**Six-axis painting robot: product brief**

**Who needs it and why**
- Builders of paint lines buy the robot and fit it into their own spray booths.
- It replaces manual spraying of large parts with solvent-based and water-borne paint.
- Volume: 200 a year.

**Work**
- Payload: 12 kg at the tool flange, its centre of gravity up to 50 mm ahead of the flange and 40 mm off its axis.
- Another 20 kg of paint equipment rides on the arm near the elbow.
- Reach: at least 2,300 mm from the first axis to the first wrist axis.
- Swing about the base: at least 270°.
- Speed: at least 90°/s on the three main axes, 300°/s on the first two wrist axes and 400°/s on the last.
- Repeatability: ±1 mm at the tool.

**Booth**
- Solvent vapour makes the air explosive in normal work (zone 1, IEC 60079 series).
- Outer surfaces meet overspray and are wiped with ketone and ester thinners.
- The control cabinet stands outside the booth. Three-phase power and clean compressed air are available there.

**Safety**
- ISO 10218-1 applies.
- No axis may drop when power fails.
- If control fails at full speed, stretched out and loaded, each main axis must still be stopped at the end of its travel.

**Interfaces**
- Floor: four M20 anchors on a 410 mm square.
- Tool: ISO 9409-1-50-4-M6.

**Delivery**
- Mass: 800 kg at most.
- The robot arrives folded, is lifted by crane, and passes a booth door 800 mm wide and 2,000 mm high.

The designer's answer:

**1. What the brief asks of each joint**

The worst static case is the arm stretched level. With estimated link masses, axis 2 holds:
- lower arm: 110 kg × 0.46 m, or 500 N m
- elbow and paint equipment: 53 kg × 1.15 m, or 600 N m
- forearm: 20 kg × 1.7 m, or 330 N m
- wrist: 12 kg × 2.45 m, or 290 N m
- payload: 12 kg × 2.65 m, or 310 N m

That is about 2,030 N m. The same sum about axis 3 gives about 490 N m. Axis 1 carries no weight moment, only inertia.

**2. Keeping sparks away from vapour**

Flameproof motors would each need a heavy case, and three of the six ride on the elbow. I put ordinary servomotors in sealed housings kept at least 50 Pa above the booth. Air enters at the wrist motors and under the elbow cover, flows back past the other motors, and leaves at the box behind the base. The motor cables must therefore run inside the arm, which shapes its main joints.

**3. Arm lengths and folding**

Axis 2 sits 250 mm ahead of axis 1. The lower arm is 1,100 mm long; axis 4 lies 1,300 mm along and 200 mm above axis 3. Reach is 250 + 1,100 + √(1,300² + 200²) = 2,665 mm. Axis 3 turns 170° and is straight at about 165°. The forearm folds back over the lower arm, so the robot travels about 1,660 mm high and 655 mm wide.

**4. Axes 1 and 2: hollow drives**

A motor in line with the reducer would block the centre and push the cables outside. Both axes use a hollow 40:1 cycloidal reducer with the motor 150 mm to one side. A 24-tooth pinion and 96-tooth wheel add 4:1, making 160:1. An 80 mm bore stays free for cables.

- Axis 2: 22.3 N m × 160 × 0.8 = 2,850 N m, against 2,030 needed. The reducer is rated 3,136 N m.
- Axis 1: 14.3 × 160 × 0.8 = 1,830 N m. Estimated inertia is 607 kg m², so 100°/s takes about 0.6 s at rated torque.
- 100°/s needs 2,667 rpm; the motors run to 3,000.

The reducers' own angular-contact bearings carry the tipping moments.

**5. Axis 3: motor beside the joint**

An in-line motor, 205 mm from flange to encoder end, would stand out sideways. I lay it in the lower arm, 225 mm from the axis, and drive a 111:1 reducer by a 32:48 toothed belt. That gives 6.4 × 166.5 × 0.8 = 850 N m, against 490 needed and a reducer rating of 1,078 N m. Cables cross on the far side through a cast duct.

**6. Wrist: motors behind, reduction in front**

Wrist motors at the front would need a purged room there and load axis 3. Three 0.4 kW motors sit beside axis 3 and drive three nested shafts through the forearm.

Reducing at the motors would send 16 N m through the 10 mm centre shaft and twist it by 14.5° (TL/GJ over 1,244 mm). With 50:1 strain-wave reducers in the wrist, the shaft carries 0.32 N m, and its twist at the tool is under 0.01°.

- Axis 4: payload 118 N × 241 mm = 28 N m, plus about 7 N m of wrist weight. The reducer is rated 39 N m.
- Axis 5: 118 N × 160 mm = 19 N m, plus a little for the hand, against 39 N m.
- Axis 6: 118 N × 40 mm = 4.7 N m, against 16 N m.

The motors could give more than these reducers bear, so the controller limits their torque. A hollow wrist would hide the paint hoses, but needs larger gears and reducers. I accept outside hoses.

**7. Forearm and shafts**

The forearm is an 82 × 4 mm steel tube. The payload bends a 1 m length by about 0.25 mm (FL³/3EI); aluminium of the same size would bend three times as far. The fastest shaft turns at about 3,870 rpm. A third bearing on the outer shaft and two bronze bushes on each inner shaft keep the estimated whirling speeds at 4,600 rpm or more, still to be tested.

**8. Structure**

- The lower arm is a hollow A356 box, 176 × 144 mm with 10 mm walls. The 7,100 N m peak of axis 2 gives about 29 MPa at an access opening, before notch effects. A crash on its buffer brings up to 79 kN × 0.27 m = 21,300 N m, or 87 MPa; notches and fatigue have yet to be calculated.
- The turret is ductile iron, because it takes the blows of the stops on axes 1 and 2. The base is cast iron; its stop boss takes axis 1's blow too, up to 79 kN, and its stress must be worked out before release.

**9. End stops**

Estimated crash energies are 925, 1,220 and 150 J on axes 1 to 3. Polyurethane crushed to half its length takes about 6 J/cm³. The 60 × 60, 60 × 80 and 50 × 15 mm buffers therefore take 1,020, 1,360 and 175 J. They stand just past the software limits and are renewed after a crash.

**10. Cables and hoses**

Power, signals and air arrive in three separate conduits. Cable runs hang slack through the bores of axes 1 to 3 and are clamped at mid-travel. On axis 1 they twist 150° over 420 mm, or 357°/m; the thickest cable bears 450°/m.

**Making it, at 200 a year**

- Housings and covers: sand castings, milled on their fitting faces. This volume repays patterns, but hardly die-casting tools.
- Forearm: cast-steel cone, drawn tube and turned cuff, welded and stress-relieved. The joints are then cut in line, so weld distortion does not reach the bearings.
- Spur gears: hobbed last from hardened and tempered 42CrMo4, so no quench distorts the teeth.
- Flat lids and thin plates: laser-cut. Gaskets: knife-cut EPDM, which bears the thinners.
- Stops: sawn C45 bar.
- Bought: motors, reducers, bevel gears, bearings, seals, belt, valves and switches.

**Assembly and service**

1. Screw reducer 1 into the base, add the turret, then the stops and motor 1.
2. Screw reducer 2 into the lower arm, hang the arm on the turret, and fit motor 2.
3. Mount the elbow with reducer 3, then motor 3, belt and duct.
4. Build the forearm with its nested shafts, bolt it on, and add the wrist motors.
5. Build the wrist outward from axis 4, setting gear backlash with shims.
6. Fit boxes and valves, draw in the harness, and close the clips.
7. Close the covers, grease, test the purge, and zero the axes at their dimples.

Cable clamps are reached behind lids or covers. The one below axis 1 lies behind a lid under the foot, so the robot must be lifted off the floor to reach it. Nobody may reach under it while it hangs: it must first be bolted, folded and with its drives locked off, by its four M20 holes to a service stand 600 mm high. Four legs of 80 × 80 × 5 mm S235 square tube, with tapped 25 mm top plates, are welded onto the crossings of four 1,000 mm runners of the same tube. Two of the runners are cut at the crossings and welded in level with the other two, so that all eight ends rest on the floor. The robot's 720 kg weigh 7,060 N; all of that on one runner's end, 295 mm outside the leg, gives 59 MPa. The centre of gravity lies an estimated 600 mm above the foot. If it is 100 mm off axis 1, tipping still takes a level push of 7,060 × 0.4/1.2 = 2,350 N there. A stand comes with each order, packed apart from the robot, and is to be proved with 1,080 kg before anyone reaches under a robot on it. Grease nipples and outlet plugs are outside.

**Check against the brief**

- Payload 12 kg: met by calculation for holding. Axis 4 is the tightest, at about 35 of 39 N m. Starting and stopping add to that and draw on its 98 N m peak rating, so reducer life is to be tested.
- Equipment 20 kg: met; it is in the sums for axes 2 and 3.
- Reach: met, 2,665 mm. Swing: met, 300°.
- Speed: met on axes 1 and 3 (100°/s) and on the wrist (360, 360 and 450°/s). Axis 2 also reaches 100°/s, but lifting the stretched, loaded arm that fast takes 2,030 × 1.75/0.8 = 4.4 kW from a 3.5 kW motor. Even 90°/s takes 4.0 kW. That is possible only in short bursts: the motor's torque at speed and its heating over a paint cycle must be worked out, then tested.
- Repeatability: to be tested. Spur-gear play on axis 1 gives 0.2/120/40 × 2,840 = 0.12 mm at the tool.
- Zone 1 and ISO 10218-1: to be tested and certified.
- Thinners: EPDM gaskets suit them. The FKM shaft seals and polyurethane buffers swell in ketones and esters: exposed seals need PTFE lips and the buffers need covers, which aren't in the model yet. They and the paint are then to be tested.
- Power failure: every motor has a spring-applied brake; holding is to be tested.
- Runaway: missed. By estimate the buffers take the arm's own energy at 100°/s, but only if drive power is cut before impact. Axis 1 has just a tenth to spare, so a crush test must prove them. A motor still pushing at its peak on axis 1 would add 5,400 × 30/287 = 560 J, more than the 95 J to spare. If it has sped up to its motor's 3,000 rpm, axis 1 alone brings 925 × (3,000/2,667)² = 1,170 J, more than the buffer's 1,020 J. Axis 3, at its motor's 5,000 rpm, brings up to 150 × (5,000/2,775)² = 490 J to a 175 J buffer. A safety circuit separate from the motion control must cut drive power and apply the brakes as soon as axis 1, 2 or 3 runs too fast for the distance left to its buffer. Its sensors, its delay and the brakes' torque have to be worked out: on axis 1, every degree turned at peak torque adds 94 J; on axis 2, every degree fallen unbraked adds up to 2,030 × π/180 = 35 J.
- Floor and tool interfaces: met, with four 22 mm holes on a 410 mm square, and four M6 threads on a 50 mm circle round a 31.5 mm recess.
- Mass: met, 720 kg. Door: met, 655 × 1,660 mm.
- Crane: four M16 eyes, to be proved by a lift. With one sling slack, an upright eye takes an estimated 400 kg; it bears 700 kg along its shank, but 500 kg at 45°.
- Volume: 200 a year suits the chosen processes.

**Weak spots**

- A full-speed crash puts an estimated 330 MPa into the turret's foot, about the iron's yield point. The edge of the lower arm's stop lug may yield slightly. Both stay open: foot and lug must be made thicker before release, and still need inspection after a crash.
- With its buffer crushed, the folded forearm clears the arm's hub by only about 4 mm. Its bending in the crash isn't in that and has to be added; if they could touch, the folded end must move out.
- Some motor-hood screws can be reached only with a flat ratchet.

The model that follows doesn't have the power cut-off or the service stand. I won't release the robot until both are worked out and tested.

design.py (build123d, millimetres) builds the pieces and their assembly, and ends with product, the parts list, where each made piece names the folder of its shop programs. Its other words: bodies: what moves as one, the first standing still; joins: how the copies of a body hold; joints: a tree, each at 0 in the pose drawn; couples: gears, screws, belts and cables; order: each copy with the way it comes from, and how far; show: about six seconds of the product at work; stands: false if it is held, hung or bolted down; mounted: what a wall, door or bench holds; yearly: how many are made in a year; spec: the ratings, loads, sizes and flows of such a product; drives: what moves each axis; tools: tool points with their payload; harnesses: wires and cables with their ends, holds and runs, cut to length. Part 1 of 5:

FILE: design.py
"""Six-axis painting robot with pressurised housings and a bend-bend-roll wrist, folded for transport."""

import math
from collections import defaultdict
from typing import NamedTuple

from build123d import *


# ---------------------------------------------------------------- axes
SHOULDER_X, SHOULDER_Z = -250, 740  # axis 2
ARM_LENGTH = 1100  # axis 2 to axis 3
FOREARM_RISE, FOREARM_LENGTH = 200, 1300  # axis 3 to axis 4
WRIST_SIDE = 140  # axis 5 lies this far beside the forearm
WRIST_OFFSET = 145  # axis 4 to axis 6
FLANGE_REACH = 105  # axis 5 to the tool face
ARM_SLOPE, FOREARM_SLOPE, WRIST_BEND = 31, 24.5, 116

# Frames. From the shoulder on, z is the joint's axis and points to the side of the large covers.
HOME, FLIP = Location(), Rot(180, 0, 0)
SHOULDER = Pos(SHOULDER_X, 0, SHOULDER_Z) * Rot(90, 0, 0)
ARM = SHOULDER * Rot(0, 0, ARM_SLOPE)
ARM_END = Pos(ARM_LENGTH, 0, 0)
HEAD = ARM * ARM_END
ELBOW = HEAD * Rot(0, 0, FOREARM_SLOPE - ARM_SLOPE)
ALONG_X, ALONG_Y = Rot(0, 90, 0), Rot(-90, 0, 0)
FOREARM_LINE = Pos(-FOREARM_LENGTH, FOREARM_RISE, 0) * ALONG_X  # z runs from axis 4 back to the wrist motors
FOREARM = ELBOW * FOREARM_LINE
AXIS_4 = ELBOW * Pos(-FOREARM_LENGTH, FOREARM_RISE, 0)
KNUCKLE = AXIS_4 * Rot(0, 0, WRIST_BEND) * Pos(0, 0, WRIST_SIDE)
AXIS_5 = KNUCKLE * ALONG_X
HAND = AXIS_5 * Pos(0, 0, WRIST_OFFSET) * Rot(0, 0, -90)
AXIS_6 = HAND * ALONG_X

# ---------------------------------------------------------------- fits and holes
PLAY = 0.02  # off the radius of a spigot or shaft that slides in
LARGE_PLAY = 0.1  # the same in a bore that is milled round
GRIP = 0.01  # off the radius of a bearing's seat, N7
# A wrist gear is this tight on its shaft, by its bore. The two larger sizes go on at 130 C, under their temper; the smallest is a light fit and goes on cold.
GEAR_FIT = {30: 0.02, 20: 0.015, 10: 0.004}
SHIM, END_FLOAT = 1, 0.2  # behind the gears of the inner wrist shafts, and the room for these to grow at their rear ends
LEAD_IN = 0.5
GASKET, GASKET_GAP = 1.5, 1.2  # free and squeezed
PITCH = {3: 0.5, 4: 0.7, 5: 0.8, 6: 1, 8: 1.25, 10: 1.5, 12: 1.75, 16: 2, 20: 2.5}
CLEAR = {3: 3.4, 4: 4.5, 5: 5.5, 6: 6.6, 8: 9, 10: 11, 12: 13.5, 16: 17.5}


class Holes(NamedTuple):
    """Like holes in one face. The frame's z points out of the metal."""

    on: Location
    spots: list
    d: float
    depth: float
    kind: str = "drill"  # drill, ream and thread go through; tap and dowel are blind; way is drilled and ends in the metal; seat is bored H7 with a lead-in; pocket is milled
    sink: tuple = (0, 0)  # counterbore: diameter, depth


def up(z, turn=0):
    return Pos(0, 0, z) * Rot(0, 0, turn)


def down(z):
    return Pos(0, 0, z) * FLIP


def polar(r, angle, x=0, y=0):
    return x + r * math.cos(math.radians(angle)), y + r * math.sin(math.radians(angle))


def ring(r, count, first=0, x=0, y=0):
    return [polar(r, first + 360 * k / count, x, y) for k in range(count)]


def grid(a, b, x=0, y=0):
    return [(x - a, y - b), (x + a, y - b), (x + a, y + b), (x - a, y + b)]


def flipped(spots):
    return [(x, -y) for x, y in spots]


def radial(r, angle, z):
    return Rot(0, 0, angle) * Pos(r, 0, z) * ALONG_X


def tangent(r, angle, z, side=1):
    """A radial face that looks anticlockwise (side 1) or clockwise round the axis."""
    return Rot(0, 0, angle) * Pos(r, 0, z) * Rot(-90 * side, 0, 0)


def zero_mark(place):
    """One of the two dimples that face each other across a joint at its zero, to master the encoder"""
    return Holes(place, [(0, 0)], 3, 4, "way")


def grease_port(place, d, depth):
    """A thread for a nipple or plug, and the passage behind it."""
    return [Holes(place, [(0, 0)], d - PITCH[d], depth + 0.3 * d, "way"), Holes(place, [(0, 0)], d, d + 4, "tap")]


def oblong(a, b, r, x=0, y=0):
    """The corner circles of a rectangle with half sides a and b."""
    return [(u, v, r) for u, v in grid(a - r, b - r, x, y)]


def arcs(rounds, grow=0):
    """An outline is a list of circles (x, y, r), anticlockwise, joined by tangents; r < 0 is a hollow. Gives each arc's circle, first angle and sweep."""
    leave = [math.degrees(math.atan2(b[1] - a[1], b[0] - a[0]) - math.acos((a[2] - b[2]) / math.dist(a[:2], b[:2]))) for a, b in zip(rounds, [*rounds[1:], rounds[0]])]
    return [(x, y, r + grow, leave[k - 1], (leave[k] - leave[k - 1]) % math.copysign(360, r)) for k, (x, y, r) in enumerate(rounds)]


def outline(rounds, grow=0, z=0):
    bends = [[(*polar(r, first + sweep * t, x, y), z) for t in (0, 0.5, 1)] for x, y, r, first, sweep in arcs(rounds, grow)]
    return Wire([e for a, b in zip(bends, [*bends[1:], bends[0]]) for e in (Edge.make_three_point_arc(*a), Edge.make_line(a[2], b[0]))])


def around(rounds, inset, count, first=0):
    """Screws at even steps along a rim."""
    rim = outline(rounds, -inset)
    return [tuple(rim.position_at((first + k) / count))[:2] for k in range(count)]


# ---------------------------------------------------------------- bought drives
class Servo(NamedTuple):
    side: float
    flange: float
    stator: float
    brake: float
    cap_r: float
    cap: float
    spigot: float
    bolt_r: float
    screw: int
    shaft: float
    shaft_length: float
    key: tuple  # DIN 6885: width, height, length, depth in the shaft
    end_sockets: tuple = ()  # x, y and height on the encoder's end

    @property
    def bolts(self):
        return ring(self.bolt_r, 4, 45)

    @property
    def key_z(self):
        return self.shaft_length - 2 - self.key[2] / 2

    @property
    def sockets(self):
        """Mouths of the power and the encoder socket: on the motor's end, or else on its side."""
        back = -self.stator - self.brake
        if self.end_sockets:
            return [Pos(x, y, back - self.cap - height) * FLIP for x, y, height in self.end_sockets]
        return [radial(self.cap_r + 16, 0, back - z) for z in (17, 44)]


SWING_MOTOR = Servo(130, 12, 120, 40, 42, 55, 110, 72.5, 8, 28, 30, (8, 7, 20, 4))
SHOULDER_MOTOR = Servo(180, 18, 120, 40, 55, 55, 114.3, 100, 12, 28, 30, (8, 7, 20, 4))
ELBOW_MOTOR = Servo(100, 10, 115, 35, 42, 55, 95, 57.5, 8, 20, 50, (6, 6, 32, 3.5), ((-10, 21, 20), (-10, -29, 20)))  # its plugs are locked through the duct's port
WRIST_MOTOR = Servo(60, 7, 70, 35, 28, 22, 50, 35, 5, 14, 30, (5, 5, 20, 3), ((11, 0, 6), (-11, 0, 6)))
SPIGOT_HEIGHT, SHAFT_SHOULDER = 3, 5


class Cycloid(NamedTuple):
    """Depths count from the carrier's face."""

    face_r: float
    carrier_r: float
    body_r: float
    flange_r: float
    flange_top: float
    flange_foot: float
    body_end: float
    length: float
    case_bolts: list
    carrier_bolts: list
    seal: tuple  # oil seal between carrier and case
    port: float  # grease port in the side of the case


MAIN = Cycloid(190, 180, 205, 236, 12, 42, 112, 110, ring(222, 36), [polar(160, 26 + 28 * k) for k in range(12)], (360, 390, 15), 57)
SMALL = Cycloid(80, 72.5, 100, 122, 8, 30, 96, 88, ring(111, 12), ring(56, 9), (145, 165, 13), 43)
MAIN_RATIO, SMALL_RATIO, WAVE_RATIO = 40, 111, 50
CASE_SINK, CARRIER_SINK = 11, 13
SHIELD_R, SHIELD_BACK, SHIELD_BOLTS, HOLLOW_SHAFT_R = 195, 120, ring(188, 8, 22.5), 54
SHIELD_POST, PORT_ANGLE = (105, 0), 135
# The pilot centres the carrier of axis 3 and one dowel clocks it: tight in the arm's cheek, a slip fit in the carrier.
CARRIER_DOWEL, DOWEL_SEAT = [polar(56, 20)], 19
CARRIER_VENT = polar(56, 300)


class Wave(NamedTuple):
    """Heights count from the flange's seat."""

    flange_r: float
    flange: float
    body_r: float
    depth: float
    output_r: float
    output_z: float
    screw: int
    bolts: list
    output_bolts: list


WAVE_25 = Wave(57.5, 9, 45, 27.5, 38, 21, 4, ring(51, 8, 22.5), ring(28.5, 8, 22.5))
WAVE_17 = Wave(42, 7, 32, 28.5, 27, 20, 3, ring(37, 8, 22.5), ring(20, 8, 22.5))
SEAT_4, SEAT_5, SEAT_6 = 69, 63, 70  # each wrist reducer's seat, from the corner before it


class Mitre(NamedTuple):
    """A stock mitre gear. Distances count from the point where the shafts' axes cross."""

    module: float
    teeth: int
    face: float
    bore: float
    hub: float
    back: float
    shaft_end: float


LARGE_MITRE, MIDDLE_MITRE, SMALL_MITRE = Mitre(2, 30, 9, 30, 40, 41, 31), Mitre(1.5, 26, 7, 20, 28, 30, 20), Mitre(1, 24, 5, 10, 18, 19, 9.1)
FLAT, FLAT_LENGTH, SHAFT_LEAD = 0.6, 9.5, 0.4  # flats and lead-ins on the wrist shafts
MAIN_MODULE, PINION_TEETH, WHEEL_TEETH = 2.5, 24, 96
WRIST_MODULE, WRIST_PINION_TEETH, OUTER_TEETH, MIDDLE_TEETH = 2, 22, 46, 41
BACKLASH = 0.1
MAIN_CENTRES = MAIN_MODULE * (PINION_TEETH + WHEEL_TEETH) / 2
OUTER_CENTRES, MIDDLE_CENTRES = (WRIST_MODULE * (WRIST_PINION_TEETH + teeth) / 2 for teeth in (OUTER_TEETH, MIDDLE_TEETH))
BELT_PITCH, BELT_TEETH, BELT_WIDTH, DRIVE_PULLEY, DRIVEN_PULLEY = 5, 130, 25, 32, 48  # HTD 5M


class Buffer(NamedTuple):
    """Solid polyurethane, 95 Shore A. Crushed to half its length it takes 6 J a cm3; it is renewed after a crash."""

    d: float
    length: float
    stud: int
    stud_length: float


# Stretched out, with the payload and 20 kg of paint equipment, at full speed, axes 1, 2 and 3 bring 925, 1220 and 150 J with their rotors and their weight.
LARGE_BUFFER, LONG_BUFFER, SMALL_BUFFER = Buffer(60, 60, 10, 10), Buffer(60, 80, 10, 10), Buffer(50, 15, 8, 12)  # 1020 and 1360 J at 79 kN, 175 J at 55 kN
SWING, ARM_BACK, ARM_FORWARD, ELBOW_OPEN = 150, 30, 200, 170  # the controller's limits; the arm's are slopes
OVERRUN = 1  # degrees from a limit to its buffer
STOP_SINK = (25, 17)  # for the M16 screws of the stops
# DIN 580 M16 bears 700 kg along its shank, 500 at 45 degrees and 350 beyond. With one sling of four slack, an upright eye takes 400 kg and a leaning one 200.
EYE_THREAD, EYE_STUD, EYE_COLLAR = 16, 27, 35


def buffer_holes(size, *places):
    return [Holes(place, [(0, 0)], size.stud, size.stud_length + 3, "tap") for place in places]


# ---------------------------------------------------------------- base
FOOT_HALF, FOOT_CORNER, FOOT_HEIGHT = 256, 197, 25
FOOT = [(*p, 10) for a, b in [(FOOT_HALF - 10, FOOT_CORNER)] for p in ((a, -b), (a, b), (b, a), (-b, a), (-a, b), (-a, -b), (-b, -a), (b, -a))]
DRUM_R, BAND_R, NECK_R, DUCT_BLEND = 249, 288, 252, 40
BAND_FOOT, BAND_TOP, BASE_TOP = 248, 340, 373
CARRIER_1_Z, MOTOR_1_ANGLE = 358, 60
REDUCER_1 = up(CARRIER_1_Z, MOTOR_1_ANGLE)
LEDGE_Z = CARRIER_1_Z - MAIN.flange_foot
SWING_SEAL = (440, 480, 20)
PORT_R, ROUND_LID_R, ROUND_LID_BOLTS, LID = 198, 218, ring(208, 12, 15), 4  # under the foot and on the arm's hub
FLOOR_RECESS = 12
BOXES = Pos(305, 0, 125) * Location(Plane.YZ)  # the face behind the drum; z points to the rear, y up
BOX_HALF, BOX_HIGH, BOX_LENGTH, BOX_WALL = 150, 117, 132, 14
BOX_BOLTS, BOX_WINDOW = grid(88, 68), oblong(72, 55, 20)
DOG_R, DOG_HALF, DOG_THICK, DOG_TAPER, SWING_STOP_Z = 261, 43, 45, 10, 378  # the dog is as thick as its buffers need
# The flanks of the turret's dog land flat on two buffers, which stand back to back on a block behind the drum
DOG_FLANKS = [Pos(DOG_R, -s * DOG_HALF) * tangent(DOG_THICK / 2, -s * DOG_TAPER, SWING_STOP_Z, -s) for s in (1, -1)]
SWING_BUFFERS = [Rot(0, 0, s * (180 - SWING - OVERRUN)) * flank * down(LARGE_BUFFER.length) for s, flank in zip((1, -1), DOG_FLANKS)]
STOP_BAR, STOP_BOLTS, STOP_TAPER = 60, [(0, -13.5), (0, 13.5)], 180 - SWING - OVERRUN - DOG_TAPER
STOP_HALF, STOP_PLACE = SWING_BUFFERS[0].position.Y, Pos(SWING_BUFFERS[0].position.X, 0, SWING_STOP_Z - STOP_BAR / 2)
STOP_HOLES = [Holes(up(STOP_BAR), STOP_BOLTS, CLEAR[16], STOP_BAR, sink=STOP_SINK), *buffer_holes(LARGE_BUFFER, *[STOP_PLACE.inverse() * place for place in SWING_BUFFERS])]
MARK_1_ANGLE = 236
BASE_NIPPLE = radial(BAND_R - 1, PORT_ANGLE, CARRIER_1_Z - MAIN.port)
BASE_EARTH = BOXES * Pos(-BOX_HALF, -87, -18) * Rot(0, -90, 0)  # the booth's earth strap goes on here
BASE_JIG_HOLES = [
    Holes(STOP_PLACE, STOP_BOLTS, 16, 31, "tap"),
    Holes(BASE_EARTH, [(0, 0)], 6, 11, "tap"),
    *grease_port(BASE_NIPPLE, 10, BAND_R - MAIN.body_r),
    zero_mark(radial(NECK_R + 6.3, MARK_1_ANGLE, BASE_TOP - 8)),
]
BASE_HOLES = [
    Holes(up(BASE_TOP), [(0, 0)], SWING_SEAL[1], SWING_SEAL[2], "seat"),
    Holes(up(BASE_TOP - SWING_SEAL[2]), [(0, 0)], 2 * MAIN.flange_r + 3, BASE_TOP - SWING_SEAL[2] - LEDGE_Z, "pocket"),
    Holes(up(LEDGE_Z), [(0, 0)], 2 * MAIN.body_r, 31, "seat"),
    Holes(up(LEDGE_Z), MAIN.case_bolts, 10, 19, "tap"),
    Holes(down(0), grid(205, 205), 22, FOOT_HEIGHT + 1, "pocket"),  # M20 floor bolts
    Holes(down(0), [(-160, -232), (160, -232)], 12, FOOT_HEIGHT, "ream"),  # floor dowels
    Holes(down(0), [(0, 0)], 2 * ROUND_LID_R + 4, FLOOR_RECESS, "pocket"),
    Holes(down(FLOOR_RECESS), ROUND_LID_BOLTS, 6, 13, "tap"),
    Holes(BOXES, BOX_BOLTS, 8, 15, "tap"),
]

# ---------------------------------------------------------------- connection box and switch box
SWITCH_HALF, SWITCH_HIGH, SWITCH_LENGTH, SWITCH_WALL = 128, 108, 130, 12
BOX_END, BOX_MOUTH, SWITCH_WINDOW = 12, oblong(98, 82, 10), oblong(50, 76, 15, -22)  # end walls and their openings
BOX_CORNER, BOX_FRONT_GROW, BOX_REAR_GROW = 8, 1, -1.5  # corner radius and draft of both boxes
SWITCH_BOX = BOXES * up(BOX_LENGTH)
GLAND_FACES = [Pos(-BOX_HALF, y, BOX_LENGTH / 2) * Rot(0, -90, 0) for y in (74, 0, -74)]
GLAND_PLATE, GLAND_BOLTS, GLAND_THICK, GLAND_THREAD = oblong(60, 36, 5), grid(47, 24), 5, 40
SWITCH_FACES = [Pos(-SWITCH_HALF, y, SWITCH_LENGTH / 2) * Rot(0, -90, 0) for y in (66, 0, -66)]
SWITCH_LID, SWITCH_LID_BOLTS = oblong(53, 32, 5), grid(45, 24)
GLAND_PORT, SWITCH_PORT = 56, 44
SWITCH_BOX_BOLTS = grid(108, 60)
BOX_LID, BOX_LID_BOLTS = oblong(SWITCH_HALF, SWITCH_HIGH, 14), grid(SWITCH_HALF - 6, 66) + grid(70, SWITCH_HIGH - 6)
PRESSURE_PORTS = [Pos(SWITCH_HALF - SWITCH_WALL, y, 100) * Rot(0, -90, 0) for y in (60, 0, -60)]
BOARD_SIZE, BOARD_BOLTS, BOARD_X, BOARD_POST = (62, 150, 1.6), grid(26, 70), 68, 10
CELL_SPOTS, HOLDER_PEGS = [(-11, 2), (11, 2)], [(6, -2.75), (-6, -49.25)]  # two AA holders
VALVE_FACE, VALVE_BOLTS = Pos(-35, BOX_HIGH, 70) * ALONG_Y, grid(94, 35)
FLOW_PORT = (45, -32)  # the socket of the valve's flow switch reaches into the box here
REGULATOR_FACE = Pos(-95, SWITCH_HIGH, 48) * ALONG_Y
EARTH_STUD = Pos(0, 66, BOX_END)
# The floor cable's three power plugs go into sockets on a plate, which faces the switch box's window
SOCKET_PLATE, SOCKET_POSTS, SOCKET_POST, SOCKET_SHEET = [(-62, 18, 4), (8, 22, 4), (8, 47, 4), (-36, 67, 6), (-60, 67, 6)], [(-59, 66), (-37, 66)], 60, 2
SOCKET_FRONT, SOCKET_BACK, SOCKET_PLAY, SOCKET_BARB = 14, 10, 0.1, 0.6


class Socket(NamedTuple):
    plug: str
    x: float
    y: float
    width: float
    length: float

    @property
    def place(self):
        return Pos(self.x, self.y)


POWER_SOCKETS = {"Arm socket": Socket("Mega-Fit 2x6", -52, 38, 15, 38), "Wrist socket": Socket("Mini-Fit 2x6", -24, 36, 12, 29), "Brake socket": Socket("Micro-Fit 2x6", 2, 35, 9, 21)}
RELIEF_FACE = Pos(108, BOX_HIGH, 62) * ALONG_Y
BOX_HOLES = [
    Holes(down(0), BOX_BOLTS, CLEAR[8], BOX_END),
    Holes(EARTH_STUD * down(-BOX_END), [(0, 0)], 6, BOX_END, "thread"),
    Holes(down(0), flipped(SOCKET_POSTS), 6, BOX_END, "thread"),
    Holes(up(BOX_LENGTH), SWITCH_BOX_BOLTS, 6, BOX_END, "thread"),
    *[Holes(face, [(0, 0)], GLAND_PORT, BOX_WALL + 1, "pocket") for face in GLAND_FACES],
    *[Holes(face, GLAND_BOLTS, 5, 8, "tap") for face in GLAND_FACES],
    Holes(VALVE_FACE, VALVE_BOLTS, 6, 8, "tap"),
    Holes(VALVE_FACE, [(0, 0)], 20, BOX_WALL),  # the purge air leaves here
    Holes(VALVE_FACE, [FLOW_PORT], 12, BOX_WALL),
    Holes(RELIEF_FACE, [(0, 0)], 20, BOX_WALL, "thread"),
]
SWITCH_BOX_HOLES = [
    Holes(down(0), SWITCH_BOX_BOLTS, CLEAR[6], BOX_END),
    Holes(Pos(BOARD_X, 0, 0) * FLIP, BOARD_BOLTS, 3, BOX_END, "thread"),
    Holes(up(SWITCH_LENGTH), BOX_LID_BOLTS, 5, 10, "tap"),
    *[Holes(face, [(0, 0)], SWITCH_PORT, SWITCH_WALL + 1, "pocket") for face in SWITCH_FACES],
    *[Holes(face, SWITCH_LID_BOLTS, 4, 7.5, "tap") for face in SWITCH_FACES],
    *[Holes(port * down(-SWITCH_WALL - 2), [(0, 0)], 10, SWITCH_WALL + 2, "thread") for port in PRESSURE_PORTS],
    Holes(REGULATOR_FACE, [(0, 0)], 16, SWITCH_WALL, "thread"),
]

# ---------------------------------------------------------------- turret
DISC_R, DISC_FOOT, DISC_TOP = 255, 379, 410
PEAR = [(0, 0, 220), (85, -295, 30), (462, -295, 30), (462, -185, 30)]  # rim of the motor chamber, about axis 2
PEAR_BACK, PEAR_FLOOR, PEAR_RIM, PEAR_WALL = 100, 116, 220, 22
CARRIER_2_Z, MOTOR_2_ANGLE = 102, -22
REDUCER_2 = SHOULDER * up(CARRIER_2_Z, MOTOR_2_ANGLE)
PILOT, GEAR_ROOM, DECK, MOTOR_SEAT = 6, 28, 42, 45  # from a main reducer's face
MOTOR_PLACE = Pos(MAIN_CENTRES, 0, MOTOR_SEAT)
SLEEVE_R, SLEEVE_BOLTS, SLEEVE_SEAL = 46, ring(62, 4, 45), (90, 110, 8)
WHEEL_SEAT, WHEEL_WEB, WHEEL_BORE, WHEEL_BOLTS = 5, 12, 108, ring(62, 6)
GEAR_POCKET_R = 126
# Grease goes into a main reducer's case at its discs, and comes out through the gear pocket at a plug on the outside
TURRET_PLUGS = [Pos(-110, 0, DISC_TOP), SHOULDER * radial(218, 186, CARRIER_2_Z + GEAR_ROOM / 2)]
CURB = [(-30, -52, 35), (130, -52, 35), (*polar(MAIN_CENTRES, MOTOR_1_ANGLE), 103), (-30, 70, 35)]  # wall round motor 1
CURB_TOP, CURB_WALL = 540, 13
HOOD_CROWN = [(14, 24, 30), (104, 40, 30), (*polar(MAIN_CENTRES, MOTOR_1_ANGLE), 86), (12, 70, 30)]
HOOD_HEIGHT, HOOD_BOLTS = 100, around(CURB, 7, 10, 0.7)
DOG_PAD = 16
DOG_PLACE, DOG_BOLTS = radial(DOG_R, 180, DISC_FOOT + DOG_PAD), [(0, y) for y in (-28, 0, 28)]  # its x points down
# Axis 2 stops backward with a pad on the shank, against a block behind the motor chamber, and forward with a lug on the hub
HUB_LUG_R = 270
BACK_PAD, HUB_LUG = Pos(254, -137, 64) * Rot(90, 0, 0), tangent(HUB_LUG_R, 83, -106)
ARM_BUFFERS = [Rot(0, 0, slope) * face * down(LONG_BUFFER.length) for slope, face in ((ARM_BACK - OVERRUN, BACK_PAD), (ARM_FORWARD + OVERRUN, HUB_LUG))]
BUTTRESS, BUTTRESS_HALF = SHOULDER * ARM_BUFFERS[1] * Rot(90, 0, 0), 31
BUTTRESS_RIM = [(-27, -4, 4), (-10, -88, 4), (107, -59, 4), (86, 20, 4), (36, 6, -6)]
ARM_STOP, ARM_STOP_BOLTS, ARM_STOP_BOSS = (68, 40, 65), [(-18, -5), (18, -5)], 44
ARM_STOP_FACE = Pos(0, -ARM_STOP[1] / 2, 33) * Rot(90, 0, 0)
ARM_STOP_PLACE = SHOULDER * ARM_BUFFERS[0] * ARM_STOP_FACE.inverse()
ARM_STOP_HOLES = [Holes(up(ARM_STOP[2]), ARM_STOP_BOLTS, CLEAR[16], ARM_STOP[2]), *buffer_holes(LONG_BUFFER, ARM_STOP_FACE)]
TURRET_EYES = [SHOULDER * radial(235, 134, 170) * Rot(0, 0, 90), SHOULDER * Pos(472, -102, 170) * ALONG_Y]
FAR_EYE = Pos(213, 92, DISC_TOP - 2)  # with it the centre of gravity lies between four slings
SHOULDER_BOLTS = around(PEAR, 11, 19, 0.93)
TURRET_POSTS = [Pos(19, -58, CARRIER_1_Z + DECK), SHOULDER * Pos(130, -250, PEAR_FLOOR), SHOULDER * Pos(-48, -112, CARRIER_2_Z + DECK)]
MARK_2_ANGLE, SEAL_LEAD = 210, (2.3, 4)  # the lead-in for the swing seal slopes 30 degrees


def drive_holes(reducer, motor):
    """The turret takes the drives of axes 1 and 2 in the same way: reducer outside, gears in the wall, motor inside."""
    return [
        Holes(reducer * down(-PILOT), [(0, 0)], 2 * MAIN.face_r, PILOT, "seat"),
        Holes(reducer * FLIP, [(0, 0)], 2 * GEAR_POCKET_R, GEAR_ROOM, "pocket"),
        Holes(reducer * FLIP, [(MAIN_CENTRES, 0)], 72, MOTOR_SEAT, "pocket"),
        Holes(reducer * down(GEAR_ROOM), [(0, 0)], 2 * SLEEVE_R, DECK - GEAR_ROOM + 1, "pocket"),
        Holes(reducer * down(GEAR_ROOM), [(0, 0)], SLEEVE_SEAL[1], SLEEVE_SEAL[2], "seat"),
        Holes(reducer * FLIP, MAIN.carrier_bolts, 12, 27, "tap"),
        Holes(reducer * MOTOR_PLACE, [(0, 0)], motor.spigot, SPIGOT_HEIGHT + 1, "seat"),
        Holes(reducer * MOTOR_PLACE, motor.bolts, motor.screw, 22, "tap"),
    ]


TURRET_HOLES = [
    *drive_holes(REDUCER_1, SWING_MOTOR),
    *drive_holes(REDUCER_2, SHOULDER_MOTOR),
    Holes(SHOULDER * up(PEAR_RIM), SHOULDER_BOLTS, 6, 12, "tap"),
    Holes(up(CURB_TOP), HOOD_BOLTS, 6, 12, "tap"),
    Holes(FAR_EYE * up(2), [(0, 0)], EYE_COLLAR + 3, 2, "pocket"),
    Holes(FAR_EYE, [(0, 0)], EYE_THREAD, DISC_TOP - 2 - DISC_FOOT, "thread"),  # outside the seal
    *[Holes(post, [(0, 0)], 6, 10, "tap") for post in TURRET_POSTS],
    Holes(TURRET_PLUGS[0], [(0, 0)], 10, DISC_TOP - CARRIER_1_Z - GEAR_ROOM, "thread"),
]
TURRET_JIG_HOLES = [
    Holes(ARM_STOP_PLACE, ARM_STOP_BOLTS, 16, 29, "tap"),
    Holes(DOG_PLACE, DOG_BOLTS, 16, 31, "tap"),
    *[Holes(eye, [(0, 0)], EYE_THREAD, EYE_STUD + 3, "tap") for eye in TURRET_EYES],
    *buffer_holes(LONG_BUFFER, SHOULDER * ARM_BUFFERS[1]),
    *grease_port(TURRET_PLUGS[1], 10, 94),
    zero_mark(radial(DISC_R, MARK_1_ANGLE, DISC_FOOT + 6)),
    zero_mark(SHOULDER * radial(218, MARK_2_ANGLE, PEAR_BACK + 12)),
]

# ---------------------------------------------------------------- cast covers; heights count from the rim
COVER_WALL, COVER_LIP, FLUTE_R, COVER_BOSS_R = 7, 10, 6.5, 11.5
SHOULDER_STEP, SHOULDER_CROWN, STEP_EDGE, CROWN_EDGE = 99, 151, 6, 12
PEAR_AT_STEP = [(0, 0, 198), (52, -240, 22), (446, -240, 22), (446, -182, 22)]
PEAR_AT_CROWN = [(0, 0, 166), (40, -205, 14), (420, -205, 14), (415, -195, 14)]
TEARDROP = [(-12, 16, 182), (278, -56, 26), (200, 60, 40)]  # the raised face over motor 2
TEARDROP_SLOPE = 0.6
ELBOW_COVER_HEIGHT, ELBOW_COVER_TAPER = 160, 13

# ---------------------------------------------------------------- lower arm
HUB_R, HUB_BARREL, HUB_FLANGE, HUB_BACK = 238, 222, 27, -140
HUB_FACE = CARRIER_2_Z - MAIN.flange_foot
SHANK_Y, SHANK_HALF, SHANK_NEAR, SHANK_FAR, SHANK_EDGE, ARM_WALL = -47, 88, 57, -87, 20, 10
MOTOR_3_SPOT, BARREL_R = (-220, -46), 90  # from axis 3
BARREL_LANDS = (58, -47)  # flats on the barrel for the buffers of axis 3
MOTOR_3_ANGLE = math.degrees(math.atan2(-MOTOR_3_SPOT[1], -MOTOR_3_SPOT[0]))
MOTOR_3 = Pos(*MOTOR_3_SPOT) * Rot(0, 0, MOTOR_3_ANGLE)
SHANK = [(0, 0, HUB_BARREL - 8), (228, SHANK_Y - SHANK_HALF - 82, -80), (ARM_LENGTH + MOTOR_3_SPOT[0] - 10, SHANK_Y, SHANK_HALF - 2), (300, SHANK_Y + SHANK_HALF + 104, -100)]
SHANK_FLARE = [(710, SHANK_NEAR - 1), (790, SHANK_NEAR + 16), (865, SHANK_NEAR + 62)]
KEYHOLE = [(0, 0, 145), (-182, 105, -60), (*MOTOR_3_SPOT, BARREL_R + 4), (-130, -332, -200)]
CHEEK_BACK, CHEEK_FACE, CARRIER_3_Z, BARREL_BACK = 145, 180, 146, -90
ELBOW_ROOM_R = 145  # the arm keeps this far from axis 3 between its cheeks
KEYHOLE_BOLTS = around(KEYHOLE, 8, 13, 0.05)
HATCHES = [Pos(x, 52, -15) * ALONG_Y for x in (388, 712)]
HATCH, HATCH_BOLTS = [(-46, 0, 38), (46, 0, 38)], grid(52, 29)
HOSE_SEATS = [Pos(x, 41, -15) * ALONG_Y for x in (520, 580)]  # for a clamp of the paint hoses
ARM_PAD, ARM_PAD_BOLTS = [(580, -95, 33), (662, -95, 33)], grid(50, 22, 621, -95)
ARM_EYE = radial(HUB_R + 2, 91, -56) * Rot(0, 0, 90)  # beside the folded forearm
HUB_LUG_RIM = [(-70, 76, 3), (-98, -130, 3), (21, -22, 8), (27, -3, 3), (-27, 18, -18), (-67, 44, 18)]  # its face blends into a toe that runs out on the hub
HUB_LUG_SEAT = [(-54, 42, 2), (-71, 40, 2), (-HUB_LUG_R, 0, -PORT_R - 1), (-133, -150, 2), (-118, -160, 2), (-52, -70, 4)]  # the wall is thicker under the lug
SHANK_POSTS = [hatch * up(-160, -90) for hatch in HATCHES]
MOTOR_WINDOW, MOTOR_PLATE_R, MOTOR_PLATE, MOTOR_PLATE_BOLTS = oblong(54, 52, 14), 68, 10, grid(12, 60)
RETAINER_BOLTS = ring(28, 4, 45)
PRESSURE_RING = (70, 28, 5)  # radius, width and thickness; it spreads the load of the carrier's screws over the aluminium
COVER_VENTS, COVER_NOZZLE = [polar(76, 66), polar(76, -66)], ARM_END * MOTOR_3 * Pos(215, -98, CHEEK_FACE)  # they flush the room under the elbow cover
ARM_NIPPLE, CASE_2_TURN = radial(HUB_R - 1.3, 215, CARRIER_2_Z - MAIN.port), 215 - PORT_ANGLE
CHEEK_NIPPLE, MARK_3_ANGLE = ARM_END * radial(145.6, 300, 158), 330
DUCT_BOLTS, DUCT_PORT = ring(68, 6, MOTOR_3_ANGLE + 30, *MOTOR_3_SPOT), 116
ARM_HOLES = [
    Holes(up(HUB_FACE), [(0, 0)], 2 * MAIN.body_r, 40, "seat"),
    Holes(up(HUB_FACE), MAIN.case_bolts, 10, 19, "tap"),
    Holes(up(HUB_FACE), ARM_PAD_BOLTS, 8, 12, "tap"),  # for paint equipment
    Holes(down(HUB_BACK), ROUND_LID_BOLTS, 6, 13, "tap"),
    Holes(ARM_END * up(CHEEK_FACE), KEYHOLE_BOLTS, 6, 12, "tap"),
    Holes(ARM_END * up(CHEEK_FACE), [(0, 0)], 42, 12, "seat"),
    Holes(ARM_END * up(CHEEK_FACE - 12), [(0, 0)], 40, 8, "seat"),
    Holes(ARM_END * up(CHEEK_FACE - 20), [(0, 0)], 30, 16, "pocket"),
    Holes(ARM_END * up(CHEEK_FACE), SMALL.carrier_bolts, CLEAR[12], CHEEK_FACE - CARRIER_3_Z),
    Holes(ARM_END * up(CHEEK_FACE), RETAINER_BOLTS, 5, 10, "tap"),
    Holes(ARM_END * MOTOR_3 * up(CHEEK_FACE), COVER_VENTS, 14, 46, "pocket"),
    Holes(COVER_NOZZLE, [(0, 0)], 6, 11, "tap"),
    Holes(ARM_END * MOTOR_3 * up(CHEEK_FACE), MOTOR_PLATE_BOLTS, 6, 13, "tap"),
    Holes(ARM_END * down(CARRIER_3_Z - 4), [(0, 0)], 2 * SMALL.face_r, 4, "seat"),
    Holes(ARM_END * down(CARRIER_3_Z), flipped(CARRIER_DOWEL), 10, DOWEL_SEAT + 1, "dowel"),
    Holes(ARM_END * down(CARRIER_3_Z), flipped([CARRIER_VENT]), 10, 24, "way"),
    Holes(ARM_END * down(BARREL_BACK), flipped(DUCT_BOLTS), 6, 14, "thread"),
    *[Holes(hatch, HATCH_BOLTS, 5, 9, "tap") for hatch in HATCHES],
    *[hole for seat in HOSE_SEATS for hole in (Holes(seat * up(2), [(0, 0)], 16, 2, "pocket"), Holes(seat, [(0, 0)], 8, 12, "tap"))],
    *[Holes(post, [(0, 0)], 6, 10, "tap") for post in SHANK_POSTS],
]
ARM_JIG_HOLES = [
    Holes(ARM_EYE, [(0, 0)], EYE_THREAD, EYE_STUD + 3, "tap"),
    *grease_port(ARM_NIPPLE, 10, HUB_R - MAIN.body_r),
    *grease_port(CHEEK_NIPPLE, 10, 88),
    zero_mark(radial(HUB_R - 1.5, MARK_2_ANGLE - ARM_SLOPE, HUB_FACE - 8)),
    zero_mark(ARM_END * radial(145.6, MARK_3_ANGLE, CHEEK_BACK + 7)),
]

# The far cheek is a duct that leads the harness to axis 3; heights count from its face on the arm.
DUCT = HEAD * down(BARREL_BACK)
DUCT_RIM = [(x, -y, r - 3) for x, y, r in reversed(KEYHOLE)]
DUCT_HEIGHT, DUCT_FLOOR, DUCT_DRAFT, DUCT_LID_BOLTS = 60, 7, 1.5, around(DUCT_RIM, 8, 10)
DUCT_POST = Pos(-80, 36, 34)
# The lid's blister lets the harness turn far out, so that it has a long stretch along axis 3
BLISTER, BLISTER_HEIGHT, BLISTER_WALL = [(0, 0, 62), (*flipped([MOTOR_3_SPOT])[0], 70)], 130, 6
BULKHEAD_BEARING, BULKHEAD_BOLTS, BULKHEAD_SEAT = (80, 100, 10), ring(48, 4, 45), 14
DUCT_HOLES = [
    Holes(down(0), DUCT_BOLTS, CLEAR[6], DUCT_FLOOR),
    Holes(down(0), [MOTOR_3_SPOT], DUCT_PORT, DUCT_FLOOR + 1, "pocket"),
    Holes(down(0), [(0, 0)], BULKHEAD_BEARING[0], BULKHEAD_SEAT + 4, "seat"),
    Holes(up(BULKHEAD_SEAT), BULKHEAD_BOLTS, 5, 9, "tap"),
    Holes(up(DUCT_HEIGHT), DUCT_LID_BOLTS, 5, 12, "tap"),
    Holes(DUCT_POST, [(0, 0)], 6, 12, "tap"),
]
DUCT_LID_SEAT = 4.5  # the flange is spot-faced to this under each screw's head
DUCT_LID_HOLES = [Holes(down(0), flipped(DUCT_LID_BOLTS), CLEAR[5], BLISTER_WALL), Holes(up(BLISTER_WALL), DUCT_LID_BOLTS, 10, BLISTER_WALL - DUCT_LID_SEAT, "pocket")]

# ---------------------------------------------------------------- elbow housing
ELBOW_R, ELBOW_NEAR, ELBOW_FAR, ELBOW_WALL = 140, 141, -86, 8
ELBOW_LEDGE, ELBOW_RIM_R = CARRIER_3_Z - SMALL.flange_foot, ELBOW_R - 2.5
WEB, WEB_NEAR = [(0, 0, ELBOW_R - 14), (222, 60, -103), (160, 168, 20), (-100, 150, 20)], 104  # joins the barrel to the motor box
# Stations along the forearm count from axis 4.
COLLAR_FACE, COLLAR_BACK, CREASE, BOX_REAR = 1135, 1160, 1240, 1485
COLLAR_R, CASE_HALF, CASE_UNDER, CASE_RIM = 89, 125, 53, 14
GEAR_WALL, SIDE_SEAT, MIDDLE_SEAT = 1243, 1255, 1296
WRIST_MOTORS = [Pos(OUTER_CENTRES, 0, SIDE_SEAT), Pos(-MIDDLE_CENTRES, 0, SIDE_SEAT), Pos(0, 0, MIDDLE_SEAT)]


def case_section(half, top, under, bevel):
    """A section of the motor box: bevelled at its edges, and crowned for draft."""
    side = [(half - bevel * 0.5 - 18, 20 - under + 2, 20), (half - 20, 20 - under + bevel * 0.4, 20), (half - 20, top - bevel - 10, 20), (half - bevel - 10, top - 22.5, 20)]
    return [(0, 20 - under, 20), *side, (0, top - 20, 20), *[(-x, y, r) for x, y, r in reversed(side)]]


CASE_SECTIONS = {COLLAR_BACK: case_section(92, 92, 62, 42), CREASE: case_section(CASE_HALF, 112, CASE_UNDER, 26), BOX_REAR: case_section(CASE_HALF, 98, CASE_UNDER + 8, 26)}
REAR_LID_BOLTS = [(s * x, y) for s in (-1, 1) for x, y in ((35, -53), (118, -15), (118, 60), (45, 90))]
ROOT_BOLTS, ROOT_SPIGOT = ring(79, 10, 18), 120
ROOT_DOWEL = [(79, 0)]
ROOT_FLANGE, ROOT_RECESS = 16, 6
# The bearing plate is screwed into the root's recess and centres it in the collar, whose seat is deeper than it reaches
PLATE_FRONT, PLATE_BACK, PLATE_BOLTS, PLATE_SINK = COLLAR_FACE - ROOT_RECESS, COLLAR_FACE + 10, ring(52.5, 6), (10, 6)
CASE_PADS = [[(-32, y, 11), (92, y, 11)] for y in (181, 241)]
HOSE_PAD = Pos(106, FOREARM_RISE + 110, 0) * ALONG_Y  # for a hose bracket
CASE_PLUG, PLUG_BOSS_R = Pos(-70, 191, CASE_HALF + 3), 10
CASE_DRAIN = Pos(-70, 191, 3 - CASE_HALF) * FLIP
# The arm's barrel meets a buffer at each end of axis 3. The folded forearm is still clear of the hub when its buffer is crushed to half
ELBOW_BUFFERS = [Rot(0, 0, ARM_SLOPE - FOREARM_SLOPE + turn) * Pos(*MOTOR_3_SPOT) * radial(BARREL_R + 2.5, side, 0) * down(SMALL_BUFFER.length) for turn, side in zip((-0.2, ELBOW_OPEN + OVERRUN), BARREL_LANDS)]
ELBOW_RIB = [(3, -24, 3), (104, 0, 3), (42, 36, 3), (3, 34, 3)]  # behind the buffer of the folded end
# Inside, a beam runs from wall to wall behind the buffer of the open end. Its crest falls toward the near wall, where the harness passes
STOP_BEAM, HIGH_CREST, LOW_CREST = [(128, 106, 2), (162, 130, 2), (148, 149, 3)], (122, 146, 6), (135, 138, 6)
STOP_BEAM_CREST = {-110: HIGH_CREST, 40: HIGH_CREST, 88: LOW_CREST, 110: LOW_CREST}
ELBOW_PLUG, CASE_3_TURN = radial(ELBOW_R - 1.7, 345, CARRIER_3_Z - SMALL.port), 345 - PORT_ANGLE
ELBOW_POST = FOREARM_LINE * Pos(-100, 52, BOX_REAR - 48)  # just inside the rear lid
NOZZLE = FOREARM_LINE * Pos(35, 62, SIDE_SEAT - 2)
ELBOW_HOLES = [
    Holes(up(ELBOW_NEAR), [(0, 0)], 2 * SMALL.flange_r + 3, ELBOW_NEAR - ELBOW_LEDGE, "pocket"),
    Holes(up(ELBOW_LEDGE), [(0, 0)], 2 * SMALL.body_r, 27, "seat"),
    Holes(up(ELBOW_LEDGE), SMALL.case_bolts, 10, 19, "tap"),
    Holes(up(CASE_HALF + 3), grid(52, 30, 30, 211), 8, 11, "tap"),  # for 20 kg of paint equipment
    Holes(CASE_PLUG, [(0, 0)], 8, 18, "thread"),  # grease filler of the wrist gears
    Holes(CASE_DRAIN * up(3), [(0, 0)], 20, 3, "pocket"),
    Holes(CASE_DRAIN, [(0, 0)], 8, 12, "thread"),
    Holes(down(ELBOW_FAR), [(0, 0)], BULKHEAD_BEARING[1], 2 * BULKHEAD_BEARING[2], "seat"),
    Holes(FOREARM_LINE * down(COLLAR_FACE), [(0, 0)], ROOT_SPIGOT, PLATE_BACK - COLLAR_FACE + 0.5, "seat"),
    Holes(FOREARM_LINE * down(COLLAR_FACE), ROOT_BOLTS, 8, 16, "tap"),
    Holes(FOREARM_LINE * down(COLLAR_FACE), ROOT_DOWEL, 8, 12, "dowel"),
    Holes(FOREARM_LINE * up(BOX_REAR), REAR_LID_BOLTS, 5, 9, "tap"),
    *[Holes(FOREARM_LINE * place, [(0, 0)], WRIST_MOTOR.spigot, 13, "seat") for place in WRIST_MOTORS],
    *[Holes(FOREARM_LINE * place, WRIST_MOTOR.bolts, 5, SIDE_SEAT - GEAR_WALL, kind) for place, kind in zip(WRIST_MOTORS, ("thread", "thread", "tap"))],
    Holes(NOZZLE, [(0, 0)], 6, SIDE_SEAT - 2 - GEAR_WALL, "thread"),
    Holes(ELBOW_POST, [(0, 0)], 6, 12, "tap"),
]
ELBOW_JIG_HOLES = [
    *buffer_holes(SMALL_BUFFER, *ELBOW_BUFFERS),
    *grease_port(ELBOW_PLUG, 10, ELBOW_R - SMALL.body_r),
    zero_mark(radial(ELBOW_R - 2.3, MARK_3_ANGLE + ARM_SLOPE - FOREARM_SLOPE, ELBOW_NEAR - 7)),
]

# ---------------------------------------------------------------- forearm and turned pieces
# Half sections are (radius, height) or (radius, height, chamfer): up the outside, then down the bore.
TUBE_R, TUBE_WALL, TUBE_FRONT, TUBE_REAR = 41, 4, 140, 830
WRIST_JOINT, WRIST_SPIGOT, WRIST_BOLTS, CUFF_R = 108, 72, ring(47.5, 8, 22.5), 54
TUBE_FIT = TUBE_R - TUBE_WALL - 0.1
WRIST_DOWEL = [(47.5, 0)]  # with the root's dowel it sets axis 4 parallel to axis 3
ROOT_FLARE = [(TUBE_R, TUBE_REAR), (46, 950), (56, 1065), (61, 1098), (69, COLLAR_FACE - ROOT_FLANGE)]  # two arcs
ROOT_BORE = [(31, TUBE_REAR - 10), (37, 950), (45, 1065), (46, COLLAR_FACE)]
SHAFT_BEARING = (30, 42, 7)
FOREARM_SEAL, SEAL_DEPTH = (30, 40, 7), 15  # behind the bearing at each end of the forearm, it keeps the gears' grease out of the tube
SNOUT_AT = 1087  # a third bearing here lifts the shafts' whirling speed to 4600 rpm; they run at 3900 at most
OUTER_WHEEL_AT, MIDDLE_WHEEL_AT, WRIST_WHEEL_LENGTH, WRIST_FACE = 1200, 1221, 20, 10
COUPLING_AT, COUPLING_R, COUPLING_HUB, COUPLING_GAP, SPIDER = 1242, 15, 11, 13, 10  # jaw coupling, size 14
TUBE_SEAT, TUBE_BEARING, TUBE_BORE = {10: 15, 20: 27}, 4, {10: 13.6, 20: 25.6}  # 6700 and 6704 in the ends of a tube, and its bore, by the shaft that runs in it
# Oil-impregnated bushes at these stations carry the two inner shafts, whose spans then whirl above 7000 rpm.
# Two O-rings hold each in the tube's raw bore, let it line up with the shaft, and damp it
STEADY_AT, STEADY_LENGTH, STEADY_PLAY, STEADY_GAP = (430, 840), 16, 0.05, 0.3
CORD, CORD_SQUEEZE, CORD_GROOVE, CORD_AT = 1, 0.2, 1.5, (3, STEADY_LENGTH - 3)
C = LEAD_IN
CUFF_SEAT = Holes(down(LARGE_MITRE.back), [(0, 0)], SHAFT_BEARING[1] - 2 * GRIP, SHAFT_BEARING[2], "seat")
CUFF_SEAL_SEAT = Holes(down(LARGE_MITRE.back + SHAFT_BEARING[2]), [(0, 0)], FOREARM_SEAL[1], SEAL_DEPTH - SHAFT_BEARING[2], "seat")
# The cuff's bearing alone locates the outer shaft. The shaft slides in the snout's bearing, and the rear bearing floats in an H7 seat
REAR_SEAT_FLOOR = OUTER_WHEEL_AT - SHAFT_BEARING[2] - END_FLOAT
BEARING_PLATE = [(27, SNOUT_AT, C), (32, PLATE_FRONT), (ROOT_SPIGOT / 2 - LARGE_PLAY / 2, PLATE_FRONT, C), (ROOT_SPIGOT / 2 - LARGE_PLAY / 2, PLATE_BACK, C), (32, PLATE_BACK), (27, OUTER_WHEEL_AT, C),
                 (21 + PLAY / 2, OUTER_WHEEL_AT, C), (21 + PLAY / 2, REAR_SEAT_FLOOR), (FOREARM_SEAL[1] / 2, REAR_SEAT_FLOOR, C), (FOREARM_SEAL[1] / 2, OUTER_WHEEL_AT - SEAL_DEPTH),
                 (18, OUTER_WHEEL_AT - SEAL_DEPTH), (18, SNOUT_AT + SHAFT_BEARING[2]), (21 - GRIP, SNOUT_AT + SHAFT_BEARING[2]), (21 - GRIP, SNOUT_AT, C)]
SLEEVE = [(70, -SHIELD_BACK - 6, C), (70, -SHIELD_BACK, C), (HOLLOW_SHAFT_R, -SHIELD_BACK), (HOLLOW_SHAFT_R, 2 - SHIELD_BACK, C), (SLEEVE_SEAL[0] / 2, 2 - SHIELD_BACK),
          (SLEEVE_SEAL[0] / 2, DECK - 5), (SLEEVE_SEAL[0] / 2 - 2, DECK), (40, DECK, 2), (40, -SHIELD_BACK - 6, 3)]
BULKHEAD = [(40 - PLAY / 2, -26, 1), (40 - PLAY / 2, BULKHEAD_SEAT), (55, BULKHEAD_SEAT, C), (55, BULKHEAD_SEAT + 5, C), (34, BULKHEAD_SEAT + 5, 3), (34, -26, 2)]
WHEEL_TIP, PINION_TIP = (MAIN_MODULE * (z + 2) / 2 for z in (WHEEL_TEETH, PINION_TEETH))
CENTRE_WHEEL = [(WHEEL_TIP, 0), (WHEEL_TIP, 20), (104, 20, C), (104, WHEEL_WEB), (WHEEL_BORE / 2, WHEEL_WEB, C), (WHEEL_BORE / 2, 0, C)]
PINION_WEB = 25.5
MAIN_PINION = [(PINION_TIP, 0), (PINION_TIP, 37), (18, 37, C), (18, PINION_WEB), (14, PINION_WEB), (14, 0, C)]
PULLEY_AT = 13  # from the cheek's face
BEARING_SPACER = [(13, 0, C), (13, PULLEY_AT, C), (10.05, PULLEY_AT, C), (10.05, 0, C)]
COUPLING_SCREW = Pos(-10.5, 4, COUPLING_HUB / 2) * ALONG_Y  # across the hub's slit

def cuff_section(stock=0):
    """With stock, as it is welded on."""
    nose, spigot, seat, face = LARGE_MITRE.back, WRIST_SPIGOT / 2 - PLAY + stock, CUFF_SEAT.d / 2 - stock, WRIST_JOINT - stock
    floor, seal, seal_floor = nose + CUFF_SEAT.depth - stock, CUFF_SEAL_SEAT.d / 2 - stock, nose + SEAL_DEPTH - stock
    return [(28, nose, 1), (28, WRIST_JOINT - 6), (spigot, WRIST_JOINT - 6, C + stock), (spigot, face), (CUFF_R, face), (CUFF_R, WRIST_JOINT + 16, 1.5), (TUBE_R, WRIST_JOINT + 16),
            (TUBE_R, TUBE_FRONT), (TUBE_FIT, TUBE_FRONT), (TUBE_FIT, TUBE_FRONT + 10, 1), (31, TUBE_FRONT + 10, C), (31, WRIST_JOINT + 4), (22, WRIST_JOINT - 5), (22, 64), (18, 60),
            (18, seal_floor), (seal, seal_floor), (seal, floor, C), (seat, floor), (seat, nose, C)]


def wrist_wheel(bore, teeth):
    tip, hub, seat = WRIST_MODULE * (teeth + 2) / 2, WRIST_WHEEL_LENGTH - WRIST_FACE, (bore - GEAR_FIT[bore]) / 2
    return [(bore / 2 + 2, 0), (bore / 2 + 2, 1), (bore / 2 + 7, 1), (bore / 2 + 7, hub), (tip, hub), (tip, WRIST_WHEEL_LENGTH), (seat, WRIST_WHEEL_LENGTH, C), (seat, 0, C)]


def wheel_screw(bore):
    return Holes(radial(bore / 2 + 7, 0, 5.5), [(0, 0)], 4, 8, "thread")


def wrist_pinion(wheel_at):
    """The hub reaches from the motor shaft's shoulder to the wheel."""
    tip, length = WRIST_MODULE * (WRIST_PINION_TEETH + 2) / 2, SIDE_SEAT - SHAFT_SHOULDER - wheel_at - WRIST_WHEEL_LENGTH + WRIST_FACE + 1
    return [(14, 0, C), (14, length - WRIST_FACE - 2), (tip, length - WRIST_FACE - 2), (tip, length), (7, length, C), (7, 0, C)]


PINION_SCREW = Holes(radial(14, 90, 4), [(0, 0)], 4, 8, "thread")


def steady(d):
    r, bore = (TUBE_BORE[d] - STEADY_GAP) / 2, (d + STEADY_PLAY) / 2
    return [(r, 0, C), (r, STEADY_LENGTH, C), (bore, STEADY_LENGTH, 0.8), (bore, 0, 0.8)]


def groove_r(d):
    return TUBE_BORE[d] / 2 - CORD + CORD_SQUEEZE


class Shaft(NamedTuple):
    d: float
    bore: float
    start: float
    end: float
    rear_flat: float = FLAT_LENGTH


OUTER_SHAFT = Shaft(30, TUBE_BORE[20], LARGE_MITRE.shaft_end, OUTER_WHEEL_AT + WRIST_WHEEL_LENGTH - END_FLOAT, 18)
MIDDLE_SHAFT = Shaft(20, TUBE_BORE[10], MIDDLE_MITRE.shaft_end, MIDDLE_WHEEL_AT + WRIST_WHEEL_LENGTH - END_FLOAT, 18)
CENTRE_SHAFT = Shaft(10, 0, SMALL_MITRE.shaft_end, COUPLING_AT + COUPLING_HUB, 0)
CROSS_TUBE = Shaft(20, TUBE_BORE[10], MIDDLE_MITRE.shaft_end, WRIST_SIDE - MIDDLE_MITRE.shaft_end)
CROSS_SHAFT = Shaft(10, 0, SMALL_MITRE.shaft_end, WRIST_SIDE - SMALL_MITRE.shaft_end)
HAND_SHAFT = Shaft(10, 0, SMALL_MITRE.shaft_end, WRIST_OFFSET - SMALL_MITRE.shaft_end)

# ---------------------------------------------------------------- wrist
WRIST_R, KNUCKLE_R, HAND_R = 58, 61, 50
KNUCKLE_SKIRT, KNUCKLE_FOOT = SEAT_4 + WAVE_25.flange + 1 - WRIST_SIDE, SEAT_4 + WAVE_25.output_z - WRIST_SIDE
KNUCKLE_FLOOR, KNUCKLE_TOP = KNUCKLE_FOOT + 8, 60
CAP_BORE, CAP_BOLTS = 66, ring(37.5, 14)
WRIST_CAP = [(CAP_BORE / 2 - PLAY, -3, C), (CAP_BORE / 2 - PLAY, 0), (43, 0), (43, 6, 1.5), (0, 6), (0, -3)]
HUB_FOOT, HUB_TOP, HUB_NOSE = SEAT_5 + WAVE_25.output_z, 93, WRIST_OFFSET - SMALL_MITRE.back
HAND_FOOT, HAND_BORE, HAND_BOLTS = HUB_TOP - WRIST_OFFSET, 34, [polar(48, a) for a in (72, 115, 158, 202, 245, 288)]
HAND_HUB = [(KNUCKLE_R, HUB_FOOT - 11, 1), (KNUCKLE_R, HUB_TOP, 2), (HAND_BORE / 2 - PLAY, HUB_TOP), (HAND_BORE / 2 - PLAY, HUB_TOP + 6, C), (14, HUB_TOP + 6), (14, HUB_NOSE, C),
            (9.5 - GRIP / 2, HUB_NOSE, 0.3), (9.5 - GRIP / 2, HUB_NOSE - 5), (8, HUB_NOSE - 5), (8, HUB_FOOT, C),
            (WAVE_25.output_r, HUB_FOOT), (WAVE_25.output_r, HUB_FOOT - 2, C), (56, HUB_FOOT - 2), (56, HUB_FOOT - 11, C)]
NOSE_RING = [(HAND_R, 0.5, C), (HAND_R, 14, 2), (44, 14), (43, 23, 1), (28, 23, C), (28, 18), (32.5, 18), (32.5, WAVE_17.flange), (WAVE_17.flange_r + 0.1, WAVE_17.flange), (WAVE_17.flange_r + 0.1, 0.5, C)]
FLANGE_THICK = FLANGE_REACH - SEAT_6 - WAVE_17.output_z
# ISO 9409-1-50-4-M6
TOOL_FLANGE = [(10 - PLAY, -2, C), (10 - PLAY, 0), (27, 0), (27, 4), (37, 4, C), (37, 12, 1), (31.5, 12), (31.5, FLANGE_THICK, C), (0, FLANGE_THICK), (0, -2)]
TOOL_RECESS = Holes(up(FLANGE_THICK), [(0, 0)], 31.5, 6, "seat")
TOOL_FLANGE_HOLES = [
    Holes(up(FLANGE_THICK), WAVE_17.output_bolts, CLEAR[3], FLANGE_THICK, sink=(6, 5)),
    Holes(up(FLANGE_THICK), ring(25, 4, 45), 6, 7, "tap"),
    Holes(up(FLANGE_THICK), [(25, 0)], 6, FLANGE_THICK, "ream"),
]
WRIST_BASE_HOLES = [
    Holes(up(SEAT_4), [(0, 0)], 2 * WAVE_25.body_r, WAVE_25.depth + 0.5, "seat"),
    Holes(up(SEAT_4), WAVE_25.bolts, 4, 9, "tap"),
    Holes(ALONG_X * up(WRIST_JOINT), [(0, 0)], WRIST_SPIGOT, 7, "seat"),
    Holes(ALONG_X * up(WRIST_JOINT), WRIST_BOLTS, 5, 11, "tap"),
    Holes(ALONG_X * up(WRIST_JOINT), WRIST_DOWEL, 5, 8, "dowel"),
]
# Each wrist housing has a grease nipple and, across its gears, an outlet plug
WRIST_PORTS = [radial(46.4, angle, -12) for angle in (240, 120)]
KNUCKLE_PORTS = [radial(KNUCKLE_R, angle, z) for angle, z in ((250, -30), (180, 20))]
HAND_PORTS = [ALONG_X * radial(HAND_R, 90, 38), radial(WRIST_R, 93, HAND_FOOT + 9.5)]
GAUGE_SEAT = ALONG_X * radial(WRIST_R + 1, 180, SEAT_5 - 10)  # takes the wrist's mastering gauge; a screw keeps the paint out
WRIST_BASE_JIG_HOLES = [*[Holes(port, [(0, 0)], 6, 10, "thread") for port in WRIST_PORTS], zero_mark(radial(WRIST_R, 270, SEAT_4 - 6))]
KNUCKLE_JIG_HOLES = [*[Holes(port, [(0, 0)], 6, 11, "thread") for port in KNUCKLE_PORTS], Holes(GAUGE_SEAT, [(0, 0)], 6, 9.5, "tap"),
                     zero_mark(radial(KNUCKLE_R, 270 - WRIST_BEND, KNUCKLE_SKIRT + 13)), zero_mark(ALONG_X * radial(WRIST_R + 1, 90, SEAT_5 - 6))]
HAND_JIG_HOLES = [*grease_port(HAND_PORTS[0], 6, HAND_R - 14), *grease_port(HAND_PORTS[1], 6, WRIST_R - 14)]
KNUCKLE_HOLES = [
    Holes(down(KNUCKLE_SKIRT), [(0, 0)], 112, KNUCKLE_FOOT - 2 - KNUCKLE_SKIRT, "pocket"),
    Holes(down(KNUCKLE_FOOT - 2), [(0, 0)], 2 * WAVE_25.output_r, 2, "seat"),
    Holes(down(KNUCKLE_FOOT), [(0, 0)], 28, 14, "pocket"),
    Holes(down(KNUCKLE_FOOT), WAVE_25.output_bolts, CLEAR[4], KNUCKLE_FLOOR - KNUCKLE_FOOT),
    Holes(up(KNUCKLE_TOP), [(0, 0)], CAP_BORE, 14, "seat"),
    Holes(up(-MIDDLE_MITRE.back), [(0, 0)], 32 - 2 * GRIP, 7, "seat"),
    Holes(up(KNUCKLE_TOP), CAP_BOLTS, 3, 7, "tap"),
    Holes(ALONG_X * up(SEAT_5), [(0, 0)], 2 * WAVE_25.body_r, WAVE_25.depth + 0.5, "seat"),
    Holes(ALONG_X * up(SEAT_5), WAVE_25.bolts, 4, 9, "tap"),
]
HAND_SINK = 32
HAND_HOLES = [
    Holes(down(HAND_FOOT), [(0, 0)], HAND_BORE, 8, "seat"),
    Holes(down(HAND_FOOT + 8), [(0, 0)], 31, -HAND_FOOT - 8, "pocket"),
    Holes(up(HAND_FOOT + 8 + HAND_SINK), HAND_BOLTS, CLEAR[5], 8 + HAND_SINK, sink=(10, HAND_SINK)),
    Holes(ALONG_X * up(SEAT_6), [(0, 0)], 2 * WAVE_17.body_r, WAVE_17.depth + 0.5, "seat"),
    Holes(ALONG_X * up(SEAT_6 - WAVE_17.depth - 0.5), [(0, 0)], 30, SEAT_6 - WAVE_17.depth - 0.5, "pocket"),
    Holes(ALONG_X * up(SEAT_6), WAVE_17.bolts, 3, 8, "tap"),
]
